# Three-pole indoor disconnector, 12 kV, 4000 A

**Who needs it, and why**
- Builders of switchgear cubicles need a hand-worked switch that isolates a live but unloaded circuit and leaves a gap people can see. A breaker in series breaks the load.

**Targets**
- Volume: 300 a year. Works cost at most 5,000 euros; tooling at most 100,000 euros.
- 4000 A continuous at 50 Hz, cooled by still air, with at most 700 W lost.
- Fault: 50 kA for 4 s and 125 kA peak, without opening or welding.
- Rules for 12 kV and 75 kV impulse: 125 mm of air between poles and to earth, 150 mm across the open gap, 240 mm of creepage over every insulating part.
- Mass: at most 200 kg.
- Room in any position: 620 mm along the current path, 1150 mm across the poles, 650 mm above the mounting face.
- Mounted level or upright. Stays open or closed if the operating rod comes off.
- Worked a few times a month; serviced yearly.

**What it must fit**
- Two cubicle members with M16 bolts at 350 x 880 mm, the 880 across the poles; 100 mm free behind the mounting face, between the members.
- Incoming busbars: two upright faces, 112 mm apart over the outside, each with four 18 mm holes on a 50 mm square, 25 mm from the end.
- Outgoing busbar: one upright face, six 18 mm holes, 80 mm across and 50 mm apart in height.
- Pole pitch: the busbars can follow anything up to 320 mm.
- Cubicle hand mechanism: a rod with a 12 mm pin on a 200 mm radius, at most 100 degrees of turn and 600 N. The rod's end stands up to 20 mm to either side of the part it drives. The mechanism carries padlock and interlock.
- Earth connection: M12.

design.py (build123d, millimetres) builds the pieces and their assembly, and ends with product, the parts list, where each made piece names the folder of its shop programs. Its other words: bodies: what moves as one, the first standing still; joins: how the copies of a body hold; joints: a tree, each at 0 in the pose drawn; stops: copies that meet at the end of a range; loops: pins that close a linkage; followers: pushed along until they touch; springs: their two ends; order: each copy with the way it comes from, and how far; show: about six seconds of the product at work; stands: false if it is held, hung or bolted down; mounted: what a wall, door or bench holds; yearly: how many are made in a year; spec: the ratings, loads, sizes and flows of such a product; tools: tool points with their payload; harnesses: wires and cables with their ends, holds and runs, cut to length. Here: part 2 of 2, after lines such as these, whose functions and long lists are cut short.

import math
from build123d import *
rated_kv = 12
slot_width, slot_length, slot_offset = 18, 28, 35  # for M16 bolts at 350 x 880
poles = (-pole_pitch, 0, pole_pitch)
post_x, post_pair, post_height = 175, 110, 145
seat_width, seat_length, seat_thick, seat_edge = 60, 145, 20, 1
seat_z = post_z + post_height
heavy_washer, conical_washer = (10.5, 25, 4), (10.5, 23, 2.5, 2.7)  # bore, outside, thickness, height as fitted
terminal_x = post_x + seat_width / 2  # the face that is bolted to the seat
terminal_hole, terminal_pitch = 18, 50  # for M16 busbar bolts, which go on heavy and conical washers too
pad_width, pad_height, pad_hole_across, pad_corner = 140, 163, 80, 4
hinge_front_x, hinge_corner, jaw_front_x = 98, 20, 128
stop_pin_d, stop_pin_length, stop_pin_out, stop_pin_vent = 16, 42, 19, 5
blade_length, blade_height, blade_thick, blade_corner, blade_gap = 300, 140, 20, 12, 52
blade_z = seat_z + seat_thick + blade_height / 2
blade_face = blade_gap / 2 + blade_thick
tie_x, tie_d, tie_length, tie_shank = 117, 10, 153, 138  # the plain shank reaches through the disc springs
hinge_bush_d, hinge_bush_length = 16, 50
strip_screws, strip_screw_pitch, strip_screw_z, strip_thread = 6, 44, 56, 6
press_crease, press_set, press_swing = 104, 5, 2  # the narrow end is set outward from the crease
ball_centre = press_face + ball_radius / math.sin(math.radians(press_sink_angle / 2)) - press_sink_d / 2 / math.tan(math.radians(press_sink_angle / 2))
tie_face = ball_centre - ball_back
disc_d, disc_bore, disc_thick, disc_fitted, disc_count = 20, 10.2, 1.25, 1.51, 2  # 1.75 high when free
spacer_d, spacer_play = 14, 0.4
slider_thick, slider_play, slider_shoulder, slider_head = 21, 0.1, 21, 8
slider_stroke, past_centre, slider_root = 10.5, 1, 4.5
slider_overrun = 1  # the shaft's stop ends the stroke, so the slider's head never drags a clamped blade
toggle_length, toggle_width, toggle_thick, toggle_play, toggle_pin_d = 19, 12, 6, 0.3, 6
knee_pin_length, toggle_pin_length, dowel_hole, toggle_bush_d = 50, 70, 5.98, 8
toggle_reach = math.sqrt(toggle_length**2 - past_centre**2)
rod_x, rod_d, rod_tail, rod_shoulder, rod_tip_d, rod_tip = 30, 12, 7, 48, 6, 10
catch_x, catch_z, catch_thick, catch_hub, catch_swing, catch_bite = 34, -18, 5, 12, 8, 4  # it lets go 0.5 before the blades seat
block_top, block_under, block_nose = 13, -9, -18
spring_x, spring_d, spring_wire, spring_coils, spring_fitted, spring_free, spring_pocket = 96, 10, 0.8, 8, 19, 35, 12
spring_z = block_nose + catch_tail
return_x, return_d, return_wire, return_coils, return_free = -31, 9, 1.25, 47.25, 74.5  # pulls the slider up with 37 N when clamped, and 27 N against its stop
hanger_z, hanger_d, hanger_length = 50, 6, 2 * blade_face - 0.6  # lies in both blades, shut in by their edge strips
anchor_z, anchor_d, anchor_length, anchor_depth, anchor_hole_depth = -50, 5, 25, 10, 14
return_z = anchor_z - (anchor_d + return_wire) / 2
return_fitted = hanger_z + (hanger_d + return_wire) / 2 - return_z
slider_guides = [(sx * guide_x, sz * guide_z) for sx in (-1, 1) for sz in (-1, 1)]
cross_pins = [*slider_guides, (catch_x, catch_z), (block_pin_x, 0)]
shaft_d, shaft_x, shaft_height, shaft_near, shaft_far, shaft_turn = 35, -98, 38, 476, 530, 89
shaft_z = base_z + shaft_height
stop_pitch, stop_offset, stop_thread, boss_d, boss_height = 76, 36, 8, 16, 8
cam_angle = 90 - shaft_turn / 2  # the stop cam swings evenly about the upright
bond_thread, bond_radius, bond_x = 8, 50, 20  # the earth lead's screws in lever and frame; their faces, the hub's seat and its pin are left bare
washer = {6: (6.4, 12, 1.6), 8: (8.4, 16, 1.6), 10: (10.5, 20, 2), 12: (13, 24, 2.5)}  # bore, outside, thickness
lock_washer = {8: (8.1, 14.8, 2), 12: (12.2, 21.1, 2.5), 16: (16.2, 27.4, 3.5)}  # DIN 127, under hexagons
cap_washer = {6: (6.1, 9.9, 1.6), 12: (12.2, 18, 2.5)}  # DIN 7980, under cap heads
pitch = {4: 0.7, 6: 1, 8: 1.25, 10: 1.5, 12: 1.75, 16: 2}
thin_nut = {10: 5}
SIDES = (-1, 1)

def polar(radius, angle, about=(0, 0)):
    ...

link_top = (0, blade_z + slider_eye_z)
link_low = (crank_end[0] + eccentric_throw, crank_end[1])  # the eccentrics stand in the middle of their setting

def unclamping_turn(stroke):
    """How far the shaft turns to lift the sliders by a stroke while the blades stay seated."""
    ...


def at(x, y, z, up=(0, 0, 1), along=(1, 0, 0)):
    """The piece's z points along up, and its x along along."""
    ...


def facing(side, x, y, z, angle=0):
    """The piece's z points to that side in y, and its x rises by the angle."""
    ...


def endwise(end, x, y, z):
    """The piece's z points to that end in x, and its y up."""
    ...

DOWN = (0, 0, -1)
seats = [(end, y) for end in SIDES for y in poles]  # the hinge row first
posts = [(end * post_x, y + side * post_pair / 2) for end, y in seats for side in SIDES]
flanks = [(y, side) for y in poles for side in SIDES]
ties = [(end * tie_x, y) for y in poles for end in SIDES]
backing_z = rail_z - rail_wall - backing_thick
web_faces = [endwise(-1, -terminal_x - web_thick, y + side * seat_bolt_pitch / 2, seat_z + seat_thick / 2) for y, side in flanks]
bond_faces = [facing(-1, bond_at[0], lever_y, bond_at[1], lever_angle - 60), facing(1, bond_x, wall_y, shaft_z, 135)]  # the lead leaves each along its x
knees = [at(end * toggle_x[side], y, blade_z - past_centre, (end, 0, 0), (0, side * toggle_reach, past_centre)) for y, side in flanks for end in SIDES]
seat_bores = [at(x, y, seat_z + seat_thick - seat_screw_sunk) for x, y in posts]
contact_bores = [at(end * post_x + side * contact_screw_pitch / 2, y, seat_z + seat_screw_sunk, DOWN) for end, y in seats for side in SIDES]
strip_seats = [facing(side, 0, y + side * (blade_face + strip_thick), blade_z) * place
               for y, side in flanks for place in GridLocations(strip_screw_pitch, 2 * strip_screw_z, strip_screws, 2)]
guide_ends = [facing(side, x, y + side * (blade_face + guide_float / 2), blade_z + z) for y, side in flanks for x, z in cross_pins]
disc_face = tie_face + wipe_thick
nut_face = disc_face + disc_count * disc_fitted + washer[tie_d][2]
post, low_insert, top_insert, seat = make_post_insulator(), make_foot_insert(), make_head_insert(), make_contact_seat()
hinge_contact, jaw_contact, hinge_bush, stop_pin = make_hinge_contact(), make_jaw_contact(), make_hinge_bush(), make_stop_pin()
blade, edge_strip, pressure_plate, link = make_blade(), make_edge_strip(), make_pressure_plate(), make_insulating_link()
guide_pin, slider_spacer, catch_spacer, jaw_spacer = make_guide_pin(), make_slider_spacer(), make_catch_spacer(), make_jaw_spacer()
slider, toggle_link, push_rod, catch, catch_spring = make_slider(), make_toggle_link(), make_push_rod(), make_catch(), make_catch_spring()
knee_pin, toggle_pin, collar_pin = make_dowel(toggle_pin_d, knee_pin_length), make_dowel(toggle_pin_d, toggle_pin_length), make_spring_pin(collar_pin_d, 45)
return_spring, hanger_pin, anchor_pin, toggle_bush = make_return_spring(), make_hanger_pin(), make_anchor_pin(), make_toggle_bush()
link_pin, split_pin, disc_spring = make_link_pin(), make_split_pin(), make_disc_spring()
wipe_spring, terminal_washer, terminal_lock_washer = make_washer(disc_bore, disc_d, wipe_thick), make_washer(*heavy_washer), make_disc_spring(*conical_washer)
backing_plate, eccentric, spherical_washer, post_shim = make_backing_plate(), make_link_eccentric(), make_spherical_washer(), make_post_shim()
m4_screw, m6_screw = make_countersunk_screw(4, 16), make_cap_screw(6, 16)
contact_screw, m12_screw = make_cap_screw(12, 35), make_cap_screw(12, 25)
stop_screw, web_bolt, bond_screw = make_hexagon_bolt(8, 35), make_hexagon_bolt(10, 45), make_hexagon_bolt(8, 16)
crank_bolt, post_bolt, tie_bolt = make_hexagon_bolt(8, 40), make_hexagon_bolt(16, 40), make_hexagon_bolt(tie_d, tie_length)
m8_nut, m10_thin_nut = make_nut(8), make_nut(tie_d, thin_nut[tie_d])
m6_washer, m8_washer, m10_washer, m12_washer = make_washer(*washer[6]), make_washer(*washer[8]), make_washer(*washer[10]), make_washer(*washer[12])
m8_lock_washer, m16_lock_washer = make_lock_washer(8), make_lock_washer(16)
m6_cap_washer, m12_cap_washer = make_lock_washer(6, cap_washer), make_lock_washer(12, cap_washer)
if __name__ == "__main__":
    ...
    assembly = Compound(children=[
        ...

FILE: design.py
        *[at(x, y, backing_z, DOWN) * m16_lock_washer for x, y in posts],  # Post lock washer
        *[at(x, y, backing_z - lock_washer[16][2], DOWN) * post_bolt for x, y in posts],  # Post bolt
        *[at(end * post_x, y, seat_z, along=(end, 0, 0)) * seat for end, y in seats],  # Contact seat
        *[place * m12_cap_washer for place in seat_bores],  # Seat lock washer
        *[place * Pos(Z=cap_washer[12][2]) * m12_screw for place in seat_bores],  # Seat screw
        *[place * m12_cap_washer for place in contact_bores],  # Contact lock washer
        *[place * Pos(Z=cap_washer[12][2]) * contact_screw for place in contact_bores],  # Contact screw
        *[at(-terminal_x, y, seat_z + seat_thick) * hinge_contact for y in poles],  # Hinge contact
        *[facing(1, -tie_x, y - hinge_bush_length / 2, blade_z) * hinge_bush for y in poles],  # Hinge bush
        *[at(terminal_x, y, seat_z + seat_thick, along=(-1, 0, 0)) * jaw_contact for y in poles],  # Jaw contact
        *[endwise(1, jaw_front_x - stop_pin_out, y, blade_z + block_nose - stop_pin_d / 2) * stop_pin for y in poles],  # Stop pin
        *[place * terminal_washer for place in web_faces],  # Terminal washer
        *[place * Pos(Z=heavy_washer[2]) * terminal_lock_washer for place in web_faces],  # Terminal lock washer
        *[place * Pos(Z=heavy_washer[2] + conical_washer[3]) * web_bolt for place in web_faces],  # Web bolt

        *[facing(-1, 0, y + side * (blade_gap + blade_thick) / 2 + blade_thick / 2, blade_z) * blade for y, side in flanks],  # Blade
        *[facing(side, 0, y + side * blade_face, blade_z + edge * blade_height / 2, 90 + 90 * side * edge) * edge_strip
          for y, side in flanks for edge in SIDES],  # Edge strip
        *[place * m6_cap_washer for place in strip_seats],  # Strip lock washer
        *[place * Pos(Z=cap_washer[6][2]) * m6_screw for place in strip_seats],  # Strip screw
        *[facing(side, 0, y + side * blade_face, blade_z, 90 - 90 * end) * pressure_plate for y, side in flanks for end in SIDES],  # Pressure plate
        *[facing(side, end * tie_x, y + side * tie_face, blade_z) * spherical_washer for y, side in flanks for end in SIDES],  # Spherical washer
        *[facing(1, x, y + tie_face, blade_z) * tie_bolt for x, y in ties],  # Tie bolt
        *[facing(-1, x, y - tie_face, blade_z) * wipe_spring for x, y in ties],  # Wipe spring
        *[facing(-1 if k % 2 else 1, x, y - disc_face - (k + 1 - k % 2) * disc_fitted, blade_z) * disc_spring
          for x, y in ties for k in range(disc_count)],  # Disc spring
        *[facing(1, x, y - nut_face, blade_z) * m10_washer for x, y in ties],  # Tie washer
        *[facing(-1, x, y - nut_face, blade_z) * m10_thin_nut for x, y in ties],  # Tie lock nut
        *[facing(-1, x, y - nut_face - thin_nut[tie_d], blade_z, 30) * m10_thin_nut for x, y in ties],  # Tie nut

        *[facing(1, x, y, blade_z + z) * guide_pin for y in poles for x, z in cross_pins],  # Guide pin
        *[place * m6_washer for place in guide_ends],  # Guide washer
        *[place * Pos(Z=washer[6][2]) * m6_cap_washer for place in guide_ends],  # Guide lock washer
        *[place * Pos(Z=washer[6][2] + cap_washer[6][2]) * m6_screw for place in guide_ends],  # Guide screw
        *[facing(side, x, y + side * (slider_thick + spacer_play) / 2, blade_z + z) * slider_spacer for y, side in flanks for x, z in slider_guides],  # Slider spacer
        *[facing(side, catch_x, y + side * (catch_thick + spacer_play) / 2, blade_z + catch_z) * catch_spacer for y, side in flanks],  # Catch spacer
        *[facing(-1, 0, y, blade_z) * jaw_spacer for y in poles],  # Jaw spacer
        *[facing(-1, 0, y, blade_z) * slider for y in poles],  # Slider
        *[endwise(1, -knee_pin_length / 2, y, blade_z - past_centre) * knee_pin for y in poles],  # Knee pin
        *[place * toggle_link for place in knees],  # Toggle link
        *[place * toggle_bush for place in knees],  # Knee bush
        *[endwise(1, -toggle_pin_length / 2, y + side * toggle_reach, blade_z) * toggle_pin for y, side in flanks],  # Toggle pin
        *[facing(side, end * rod_x, y + side * toggle_reach, blade_z) * push_rod for y, side in flanks for end in SIDES],  # Push rod
        *[endwise(1, end * rod_x - toggle_thick / 2, y + side * toggle_reach, blade_z) * toggle_bush for y, side in flanks for end in SIDES],  # Rod bush
        *[facing(-1, catch_x, y + catch_thick / 2, blade_z + catch_z) * catch for y in poles],  # Catch
        *[at(spring_x, y, blade_z + spring_z) * catch_spring for y in poles],  # Catch spring
        *[facing(1, return_x, y - hanger_length / 2, blade_z + hanger_z) * hanger_pin for y in poles],  # Hanger pin
        *[endwise(-1, anchor_depth - anchor_length - slider_shoulder, y, blade_z + anchor_z) * anchor_pin for y in poles],  # Anchor pin
        *[at(return_x, y, blade_z + return_z, along=(0, 1, 0)) * return_spring for y in poles],  # Return spring
    ])


# ---------------------------------------------------------------- the product
def each(name, count, lot=0):
    """The names of one lot of copies: each("Blade", 2, 1) are Blade-3 and Blade-4."""
    return [f"{name}-{lot * count + k + 1}" for k in range(count)]


def lots(lot, counts):
    return [copy for name, count in counts.items() for copy in each(name, count, lot)]


def made(material, finish, *names):
    return {name: {"folder": name.lower().replace(" ", "_"), "material": material, "finish": finish} for name in names}


def bought(size, *names, **more):
    return {name: {"bought": size, **more} for name in names}


def spring_washers(thread, series, *names, **more):
    standard = "DIN 7980, square section" if series is cap_washer else "DIN 127 B"
    return bought(f"spring lock washer M{thread}, {standard}, " + " x ".join(map(str, series[thread])), *names, material="spring steel", **more)


def put(copies, way=None, travel=40):
    copies = [copies] if isinstance(copies, str) else copies
    return {"put": copies, "from": way, "travel": travel} if way else {"put": copies}


def group(name, *steps):
    return {"group": name, "steps": list(steps)}


GREY, RED, COPPER, YELLOW, DARK = "#a39d92 paint", "#8c1622 plastic", "#dcb48e copper", "#b8a050 zinc", "blackened steel"
ABOVE, BELOW, NEAR, FAR, LEFT, RIGHT = [0, 0, 1], [0, 0, -1], [0, -1, 0], [0, 1, 0], [-1, 0, 0], [1, 0, 0]

pieces = {
    **made("mild steel S235", GREY, "Stop end member", "Drive end member", "Hinge rail", "Jaw rail", "Stop boss", "Bearing housing", "Crank arm",
           "Stop cam", "Retaining collar", "Lever hub", "Operating lever", "Backing plate"),
    **made("structural steel S355", GREY, "Main shaft"),
    **made("aluminium 5052-H32", "#2a2a2e anodised aluminium", "Rating plate"),
    **made("phosphor bronze", "bronze", "Shaft bush", "Hinge bush"),
    **made("G10 laminate", "#a86a38 paint", "Insulating link"),
    **made("cast epoxy", RED, "Post insulator"),
    **made("brass C360", "brass", "Foot insert", "Head insert", "Stop pin", "Slider spacer", "Catch spacer", "Jaw spacer"),
    **made("mild steel S235", YELLOW, "Contact seat"),
    **made("copper ETP", COPPER, "Hinge contact", "Jaw contact", "Blade"),  # contact and busbar faces are silvered
    **made("copper ETP", "tin", "Edge strip"),
    **made("mild steel S235", DARK, "Pressure plate"),
    **made("stainless steel 303", "stainless steel", "Guide pin", "Hanger pin", "Push rod", "Link eccentric"),
    **made("steel C45", "zinc steel", "Slider", "Toggle link", "Catch"),
    **made("stainless steel 304", "stainless steel", "Catch spring", "Return spring", "Post shim"),
    **bought("ISO4017 M8x35", "Stop screw", finish=YELLOW),
    **bought("ISO4032 M8", "Stop nut", "Crank nut", finish=YELLOW),
    **bought("ISO4017 M8x40", "Crank bolt", finish=YELLOW),
    **bought("RIVET 3x6", "Rivet"),
    **bought("ISO4017 M12x30", "Earth bolt", finish=YELLOW),
    **bought("ISO7089 M12", "Earth washer", finish=YELLOW),
    **bought("ISO4032 M12", "Earth nut", finish=YELLOW),
    **spring_washers(12, lock_washer, "Earth lock washer", finish="zinc steel", grams=4),
    **bought("ISO10642 M4x16", "Housing screw", finish=DARK),  # set with threadlocker
    **bought("slotted spring pin ISO 8752 6 x 45, heavy duty", "Collar pin", material="spring steel", finish=DARK, grams=6),
    **bought("slotted spring pin ISO 8752 10 x 50, heavy duty", "Hub pin", material="spring steel", finish=DARK, grams=19),
    **bought("ISO4017 M8x16", "Bond screw", finish=YELLOW),
    **bought("ISO7089 M8", "Bond washer", finish=YELLOW),
    **spring_washers(8, lock_washer, "Bond lock washer", "Crank lock washer", finish=YELLOW, grams=1.6),
    **bought("ISO7089 M6", "Guide washer"),
    **bought("ISO4762 M6x16", "Strip screw", "Guide screw", finish=DARK),
    **spring_washers(6, cap_washer, "Strip lock washer", "Guide lock washer", finish=DARK, grams=0.5),
    **bought("clevis pin without head ISO2340 B 10 x 40, two 3.2 mm cross holes 29 apart, zinc-plated", "Link pin", material="free-cutting steel", finish="zinc steel", grams=23),
    **bought("ISO7089 M10", "Link washer", finish=YELLOW),
    **bought("split pin 3.2 x 20, zinc-plated, legs bent apart", "Split pin", material="mild steel", finish="zinc steel", grams=1.2, set=True),
    **spring_washers(16, lock_washer, "Post lock washer", finish="zinc steel", grams=9),
    **bought("heavy washer DIN 7349 for M10, 10.5 x 25 x 4", "Terminal washer", material="mild steel", finish=YELLOW, grams=12.7),
    **bought("conical spring washer DIN 6796 for M10, 10.5 x 23 x 2.5, 3.2 free", "Terminal lock washer", material="spring steel", finish=YELLOW, grams=6.5),
    **spring_washers(12, cap_washer, "Seat lock washer", "Contact lock washer", finish=YELLOW, grams=2.4),
    **bought("ISO4017 M16x40", "Post bolt"),
    **bought("ISO4762 M12x25", "Seat screw", finish=YELLOW),
    **bought("ISO4762 M12x35", "Contact screw", finish=YELLOW),
    **bought("ISO4017 M10x45", "Web bolt", finish=YELLOW),
    # Stainless, so that bolts and pressure plates close no magnetic ring round the blades
    **bought("hexagon bolt DIN 931 M10 x 153 (a 170 shortened), A2-70", "Tie bolt", material="stainless steel 304", finish="stainless steel", grams=107,
             threads=[{"male": True, "d": tie_d, "pitch": pitch[tie_d], "from": [0, 0, -tie_shank], "to": [0, 0, -tie_length]}]),
    **bought("disc spring 20 x 10.2 x 1.25 to DIN 2093, 1.75 free, pressed to 1.51, 1640 N", "Disc spring", material="spring steel 51CrV4", finish="phosphated, dark grey", grams=2.3),
    **bought("disc spring 20 x 10.2 x 0.4 to DIN 2093, 0.9 free, pressed flat, 106 N", "Wipe spring", material="spring steel 51CrV4", finish="phosphated, dark grey", grams=0.7),
    **bought("ISO7089 M10", "Tie washer", finish=DARK),  # hardened, 300 HV
    **bought("ISO4035 M10", "Tie nut", "Tie lock nut"),
    **bought("spherical washer DIN 6319 C for M10, 10.5 x 21 x 4, radius 15", "Spherical washer", material="case-hardened steel", finish=DARK, grams=5),
    **bought("hardened dowel pin 6 m6 x 50, steel, ISO 8734", "Knee pin", material="hardened steel, 60 HRC", finish="ground steel", grams=11),
    **bought("hardened dowel pin 6 m6 x 70, steel, ISO 8734", "Toggle pin", material="hardened steel, 60 HRC", finish="ground steel", grams=15.5),
    **bought("wrapped composite bush 6 x 8 x 6", "Knee bush", "Rod bush", material="mild steel strip with sintered bronze and PTFE lining", finish="tin-plated steel", grams=1),
    **bought("grooved pin 5 x 25, round head, steel, ISO 8746", "Anchor pin", material="mild steel", finish="zinc steel", grams=4.6),
}
pieces["Stop boss"]["threads"] = [{"male": False, "d": stop_thread, "pitch": pitch[stop_thread], "from": [0, 0, 0], "to": [0, 0, boss_height]}]

bodies = {
    "frame": [],
    "shaft": lots(0, {"Main shaft": 1, "Crank arm": 6, "Stop cam": 1, "Retaining collar": 1, "Collar pin": 2, "Lever hub": 1, "Operating lever": 1,
                      "Hub pin": 1, "Link eccentric": 3, "Crank bolt": 3, "Crank lock washer": 3, "Crank nut": 3,
                      "Bond washer": 1, "Bond lock washer": 1, "Bond screw": 1}),
}
# Frame, cranks and lever: MAG fillet welds
joins = [
    *[[rail, member, "weld"] for rail in ("Hinge rail-1", "Jaw rail-1") for member in ("Stop end member-1", "Drive end member-1")],
    *[[boss, "Stop end member-1", "weld"] for boss in each("Stop boss", 2)],
    *[[arm, "Main shaft-1", "weld"] for arm in each("Crank arm", 6)],
    ["Operating lever-1", "Lever hub-1", "weld"],
    *[[f"Shaft bush-{n}", f"Bearing housing-{n}", "press"] for n in (1, 2)],
    *[[pin, "Main shaft-1", "press"] for pin in ("Collar pin-1", "Collar pin-2", "Hub pin-1")],
    *[[f"Post insulator-{n}", f"{name}-{n}", "overmould"] for n in range(1, len(posts) + 1) for name in ("Foot insert", "Head insert")],
]
# Closed, the clamp holds the blades, and its toggles, past centre, hold the shaft on its stop.
joints = [{"name": "shaft", "type": "hinge", "on": "frame", "moves": "shaft", "at": [shaft_x, 0, shaft_z], "axis": NEAR, "range": [0, shaft_turn]}]
stops = [{"joint": "shaft", "at": 0, "between": ["Stop cam-1", "Stop screw-2"]}, {"joint": "shaft", "at": shaft_turn, "between": ["Stop cam-1", "Stop screw-1"]}]
loops, followers, springs = [], [], []

for p, y in enumerate(poles):
    n = p + 1
    knife = f"blade {n}"
    bodies[knife] = lots(p, {"Blade": 2, "Edge strip": 4, "Strip screw": 4 * strip_screws, "Tie bolt": 2, "Disc spring": 2 * disc_count, "Tie nut": 2,
                             "Tie lock nut": 2, "Guide pin": 6, "Guide washer": 12, "Guide screw": 12, "Slider spacer": 8, "Catch spacer": 2,
                             "Jaw spacer": 1, "Catch spring": 1, "Strip lock washer": 4 * strip_screws, "Guide lock washer": 12, "Spherical washer": 4,
                             "Wipe spring": 2, "Tie washer": 2, "Hanger pin": 1, "Return spring": 1})
    bodies[f"slider {n}"] = lots(p, {"Slider": 1, "Knee pin": 1, "Link pin": 1, "Link washer": 2, "Split pin": 2, "Anchor pin": 1})
    bodies[f"link {n}"] = [f"Insulating link-{n}"]
    bodies[f"catch {n}"] = [f"Catch-{n}"]
    joins += [
        [f"Hinge bush-{n}", f"Hinge contact-{n}", "press"],
        [f"Stop pin-{n}", f"Jaw contact-{n}", "press"],
        *[[f"{pin}-{n}", f"Slider-{n}", "press"] for pin in ("Knee pin", "Anchor pin")],
    ]
    joints += [
        {"name": knife, "type": "hinge", "on": "frame", "moves": knife, "at": [-tie_x, y, blade_z], "axis": NEAR},
        {"name": f"slider {n}", "type": "slide", "on": knife, "moves": f"slider {n}", "at": [0, y, blade_z], "axis": ABOVE, "range": [-slider_overrun, slider_stroke],
         "after": {"shaft": unclamping_turn(slider_stroke)}, "holds_by": [f"Push rod-{4 * n}", f"Pressure plate-{4 * n}"]},
        {"name": f"link {n}", "type": "hinge", "on": "shaft", "moves": f"link {n}", "at": [link_low[0], y, link_low[1]], "axis": NEAR},
        {"name": f"catch {n}", "type": "hinge", "on": knife, "moves": f"catch {n}", "at": [catch_x, y, blade_z + catch_z], "axis": FAR, "range": [0, catch_swing]},
    ]
    stops += [{"joint": f"slider {n}", "at": stroke, "between": [f"Slider-{n}", each("Guide pin", 6, p)[k]]} for stroke, k in ((-slider_overrun, 1), (slider_stroke, 0))]
    loops.append({"between": [f"link {n}", f"slider {n}"], "at": [link_top[0], y, link_top[1]], "axis": NEAR})
    followers.append({"joint": f"catch {n}", "between": [f"Catch-{n}", f"Stop pin-{n}", f"Slider-{n}"], "toward": 1})
    springs.append({"copy": f"Catch spring-{n}", "from": [f"catch {n}", [spring_x, y, blade_z + spring_z]],
                    "to": [knife, [spring_x, y, blade_z + spring_z + spring_fitted]]})
    springs.append({"copy": f"Return spring-{n}", "from": [f"slider {n}", [return_x, y, blade_z + return_z]],
                    "to": [knife, [return_x, y, blade_z + return_z + return_fitted]]})
    for s, side in enumerate(SIDES, 2 * p):
        toggle = f"toggle {s + 1}"
        bodies[toggle] = lots(s, {"Toggle link": 2, "Knee bush": 2, "Toggle pin": 1})
        joins += [[f"Toggle pin-{s + 1}", part, "press"] for part in each("Toggle link", 2, s)]
        joints.append({"name": toggle, "type": "hinge", "on": f"slider {n}", "moves": toggle, "at": [0, y, blade_z - past_centre], "axis": [-side, 0, 0]})
        for r, end in enumerate(SIDES, 2 * s + 1):
            rod, plate = f"push rod {r}", f"pressure plate {r}"
            bodies[rod], bodies[plate] = [f"Push rod-{r}", f"Rod bush-{r}"], [f"Pressure plate-{r}"]
            joins += [[f"Knee bush-{r}", f"Toggle link-{r}", "press"], [f"Rod bush-{r}", f"Push rod-{r}", "press"]]
            eye = [end * rod_x, y + side * toggle_reach, blade_z]
            joints += [
                {"name": rod, "type": "slide", "on": knife, "moves": rod, "at": eye, "axis": [0, -side, 0]},
                {"name": plate, "type": "hinge", "on": knife, "moves": plate, "at": [end * tie_x, y + side * ball_centre, blade_z],
                 "axis": [0, 0, side * end], "range": [0, press_swing]},
            ]
            loops.append({"between": [toggle, rod], "at": eye, "axis": RIGHT})
            followers.append({"joint": plate, "between": [f"Pressure plate-{r}", f"Push rod-{r}"], "toward": 1})


def frame_steps():
    """The shaft lies in the jig before the second end member is welded on; the frame is painted before the bearings go in."""
    steps = [
        put("Drive end member-1"), put(["Hinge rail-1", "Jaw rail-1"], NEAR),
        group("shaft", put("Main shaft-1"), *[put(arm, NEAR, 800) for arm in each("Crank arm", 6)[::-1]]), put("@shaft", NEAR, 140),
        group("stop end", put("Stop end member-1"), put(each("Stop boss", 2), ABOVE)), put("@stop end", NEAR, 90),
    ]
    for k, way in enumerate((NEAR, FAR)):
        steps += [group(f"bearing {k + 1}", put(f"Bearing housing-{k + 1}"), put(f"Shaft bush-{k + 1}", way)), put(f"@bearing {k + 1}", way, 140),
                  put(each("Housing screw", 3, k), way)]
    c, s = polar(1, cam_angle + 90)
    return steps + [
        *[step for n in (1, 2) for step in (group(f"stop {n}", put(f"Stop screw-{n}"), put(f"Stop nut-{n}", BELOW)), put(f"@stop {n}", ABOVE))],
        put("Stop cam-1", NEAR, 70), put("Retaining collar-1", FAR, 120), put(each("Collar pin", 2), [c, 0, s], 60),
        *[put(f"{name}-{n}", list(Plane(place).z_dir)) for n, place in enumerate(bond_faces, 1) for name in ("Bond washer", "Bond lock washer", "Bond screw")],
        group("lever", put("Lever hub-1"), put("Operating lever-1", FAR, 50)),
        put("@lever", FAR, 60), put("Hub pin-1", [c, 0, s], 60),
        put("Rating plate-1", ABOVE), put(each("Rivet", 4), ABOVE),
        put("Earth washer-1", ABOVE), put("Earth washer-2", ABOVE), put("Earth bolt-1", ABOVE), put("Earth lock washer-1", BELOW), put("Earth nut-1", BELOW),
    ]


def post_steps():
    steps = [put(each("Post shim", len(posts)), ABOVE)]
    for n in range(1, len(posts) + 1):
        steps += [group(f"post {n}", put([f"Foot insert-{n}", f"Head insert-{n}"]), {**put(f"Post insulator-{n}"), "in_place": "poured"}), put(f"@post {n}", ABOVE)]
    return steps + [put(each("Backing plate", len(seats)), BELOW), put(each("Post lock washer", len(posts)), BELOW), put(each("Post bolt", len(posts)), BELOW)]


def terminal_steps(p):
    """Both fixed contacts of a pole: bolted to their seats on the bench, and set on the posts.

    While the seat screws are tightened, a gauge bar is pinned through the hinge bush and clamped to both contacts.
    It holds their faces in one plane, and the jaw's nose at its distance from the pivot within 0.2.
    """
    n, steps = p + 1, []
    web_bolts = [put(each(name, 2, p), LEFT, 60) for name in ("Terminal washer", "Terminal lock washer", "Web bolt")]
    for name, k, fitting, bolts in (("hinge", p, put(f"Hinge bush-{n}", NEAR, 60), web_bolts), ("jaw", p + 3, put(f"Stop pin-{n}", LEFT), [])):
        steps += [
            group(f"{name} {n}", put(f"{name.title()} contact-{n}"), fitting, put(f"Contact seat-{k + 1}", BELOW),
                  put(each("Contact lock washer", 2, k), BELOW), put(each("Contact screw", 2, k), BELOW, 50), *bolts),
            put(f"@{name} {n}", ABOVE), put(each("Seat lock washer", 2, k), ABOVE), put(each("Seat screw", 2, k), ABOVE),
        ]
    return steps


def blade_steps(p):
    """A pair of blades is stacked on the bench from its far blade, then hung on its hinge and linked to the shaft."""
    n, near, far = p + 1, 2 * p, 2 * p + 1
    clamp = [put(f"Slider-{n}"), put(f"Knee pin-{n}", RIGHT, 65)]
    bushed = [group(f"{name.lower()} {r}", put(f"{name}-{r}"), put(f"{bush}-{r}", RIGHT))
              for name, bush in (("Toggle link", "Knee bush"), ("Push rod", "Rod bush")) for r in range(4 * p + 1, 4 * n + 1)]
    for s in (near, far):
        clamp += [put(f"@toggle link {2 * s + 1}", LEFT), put(f"@toggle link {2 * s + 2}", RIGHT), put(f"Toggle pin-{s + 1}", RIGHT, 80)]
    clamp += [put(f"@push rod {r}", way) for r, way in enumerate((LEFT, RIGHT, LEFT, RIGHT), 4 * p + 1)]

    def outside(s, way):
        counts = {"Guide washer": 6, "Guide lock washer": 6, "Guide screw": 6, "Edge strip": 2, "Strip lock washer": 2 * strip_screws, "Strip screw": 2 * strip_screws}
        return [put(each(name, count, s), way) for name, count in counts.items()]

    discs = each("Disc spring", 2 * disc_count, p)
    return [
        *bushed,
        group(f"clamp {n}", *clamp, put(f"Insulating link-{n}", BELOW), put(f"Link pin-{n}", FAR), put(f"Link washer-{near + 1}", NEAR), put(f"Link washer-{far + 1}", FAR),
              put(each("Split pin", 2, p), ABOVE, 22), put(f"Link eccentric-{n}", FAR), put(f"Return spring-{n}", ABOVE, 100), put(f"Anchor pin-{n}", LEFT)),
        group(f"catch {n}", put(f"Jaw spacer-{n}"), put(f"Catch spring-{n}", BELOW), put(f"Catch-{n}", BELOW)),
        group(f"blades {n}", put(f"Blade-{far + 1}"), put(each("Guide pin", 6, p), NEAR), *outside(far, FAR), put(f"Hanger pin-{n}", NEAR),
              put([*each("Slider spacer", 4, far), f"Catch spacer-{far + 1}"], NEAR, 80), put(f"@clamp {n}", NEAR, 130), put(f"@catch {n}", NEAR, 110),
              put([*each("Slider spacer", 4, near), f"Catch spacer-{near + 1}"], NEAR, 80), put(f"Blade-{near + 1}", NEAR, 60), *outside(near, NEAR)),
        put(f"@blades {n}", ABOVE, 475), put(each("Pressure plate", 2, far), FAR), put(each("Spherical washer", 2, far), FAR), put(each("Tie bolt", 2, p), FAR, 155),
        put(each("Pressure plate", 2, near), NEAR), put(each("Spherical washer", 2, near), NEAR), put(each("Wipe spring", 2, p), NEAR),
        *[put(discs[k::disc_count], NEAR) for k in range(disc_count)], put(each("Tie washer", 2, p), NEAR),
        put(each("Tie lock nut", 2, p), NEAR), put(each("Tie nut", 2, p), NEAR),  # the first nut sets the pressure, and the second is jammed on it
        put(f"Crank bolt-{n}", FAR, 45), put(f"Crank lock washer-{n}", NEAR), put(f"Crank nut-{n}", NEAR),
    ]


def move(turn, stroke, seconds):
    return {"move": {"shaft": turn, **{f"slider {p + 1}": stroke for p in range(len(poles))}}, "seconds": seconds}


def clamp_move(quarters):
    stroke = slider_stroke * quarters / 4
    return {**move(unclamping_turn(stroke), stroke, 0.2), "steady": True}


def lug(copy, place):
    face = Plane(place)
    return {"on": copy, "by": f"ring M{bond_thread}", "at": list(face.origin), "out": list(face.x_dir), "row": list(face.z_dir)}


show = [
    *map(clamp_move, (1, 2, 3, 4)), move(shaft_turn, slider_stroke, 2), move(shaft_turn, slider_stroke, 0.4),
    move(unclamping_turn(slider_stroke), slider_stroke, 2), *map(clamp_move, (3, 2, 1, 0)),
]

shaft_earth = {
    "name": "Shaft earth", "after": "Bond screw-2",
    "ends": {"shaft": lug("Bond screw-1", bond_faces[0]), "frame": lug("Bond screw-2", bond_faces[1])},
    "runs": [["shaft", 210, "frame"]],
    "wires": [["PE", "shaft.1", "frame.1", "16 mm2 flex green-yellow"]],
}

# Each pole carries 4000 A from the cubicle's busbar through the forked hinge contact, both blades and the jaw contact with its pad.
# The current crosses the four clamped, silvered faces, not the pivots. The frame is earthed at its M12 bolt, and shaft and lever by a flexible lead to the frame.
# Contact faces, slides and pivots carry a film of low-temperature grease.
product = {
    "name": "Three-pole indoor disconnector, 12 kV 4000 A",
    "yearly": 300,
    "pieces": pieces,
    "bodies": bodies,
    "joins": joins,
    "joints": joints,
    "stops": stops,
    "loops": loops,
    "followers": followers,
    "springs": springs,
    "harnesses": [shaft_earth],
    "order": [*frame_steps(), *post_steps(), *[step for steps in (terminal_steps, blade_steps) for p in range(len(poles)) for step in steps(p)]],
    "show": show,
    "stands": False,
    "mounted": ["Stop end member-1", "Drive end member-1"],
    "spec": {
        "volts": 1000 * rated_kv, "amps": 4000, "hz": 50, "ka": 50, "bil_kv": 75, "watts_lost": 580, "cooling": "AN", "ip": 0,  # the loss is an estimate, at 12 microhm a pole
        "grams": 178000,
        "mates": [
            ["Hinge contact-1", f"holes {terminal_pitch}"],
            ["Jaw contact-1", f"busbar pad, six holes {terminal_hole} at {pad_hole_across} x {terminal_pitch}"],
            *[[member, f"open cubicle steelwork, level or upright, slots {slot_width} x {slot_length} at {2 * post_x}, 100 free behind the frame for the cranks"]
              for member in ("Stop end member-1", "Drive end member-1")],
            ["Earth bolt-1", "stud M12"],
        ],
        "swap": {"pull": ABOVE, "grip": "Hinge rail-1", "release": "operating rod, and busbar, earth and mounting bolts", "live": False, "tools": True},
        # The arm works the cubicle's hand mechanism, and its rod the lever. Swinging the blades takes 105 N m at most, and clamping 106 N m
        # within the last 6 degrees: 549 N at the lever's pin, 15 degrees off square, and about 220 N on a handle of 350 with a throw of 150 degrees
        "work": [{"drive": "shaft", "by": "arm", "out": "blade 1", "travel": 91}],
        # Operating torque, and the side force of 125 kA peak on each terminal of the middle pole
        "loads": [{"joint": "shaft", "newton_metres": 115}, *[{"on": f"{name} contact-2", "newtons": 3000, "way": FAR} for name in ("Hinge", "Jaw")]],
    },
}
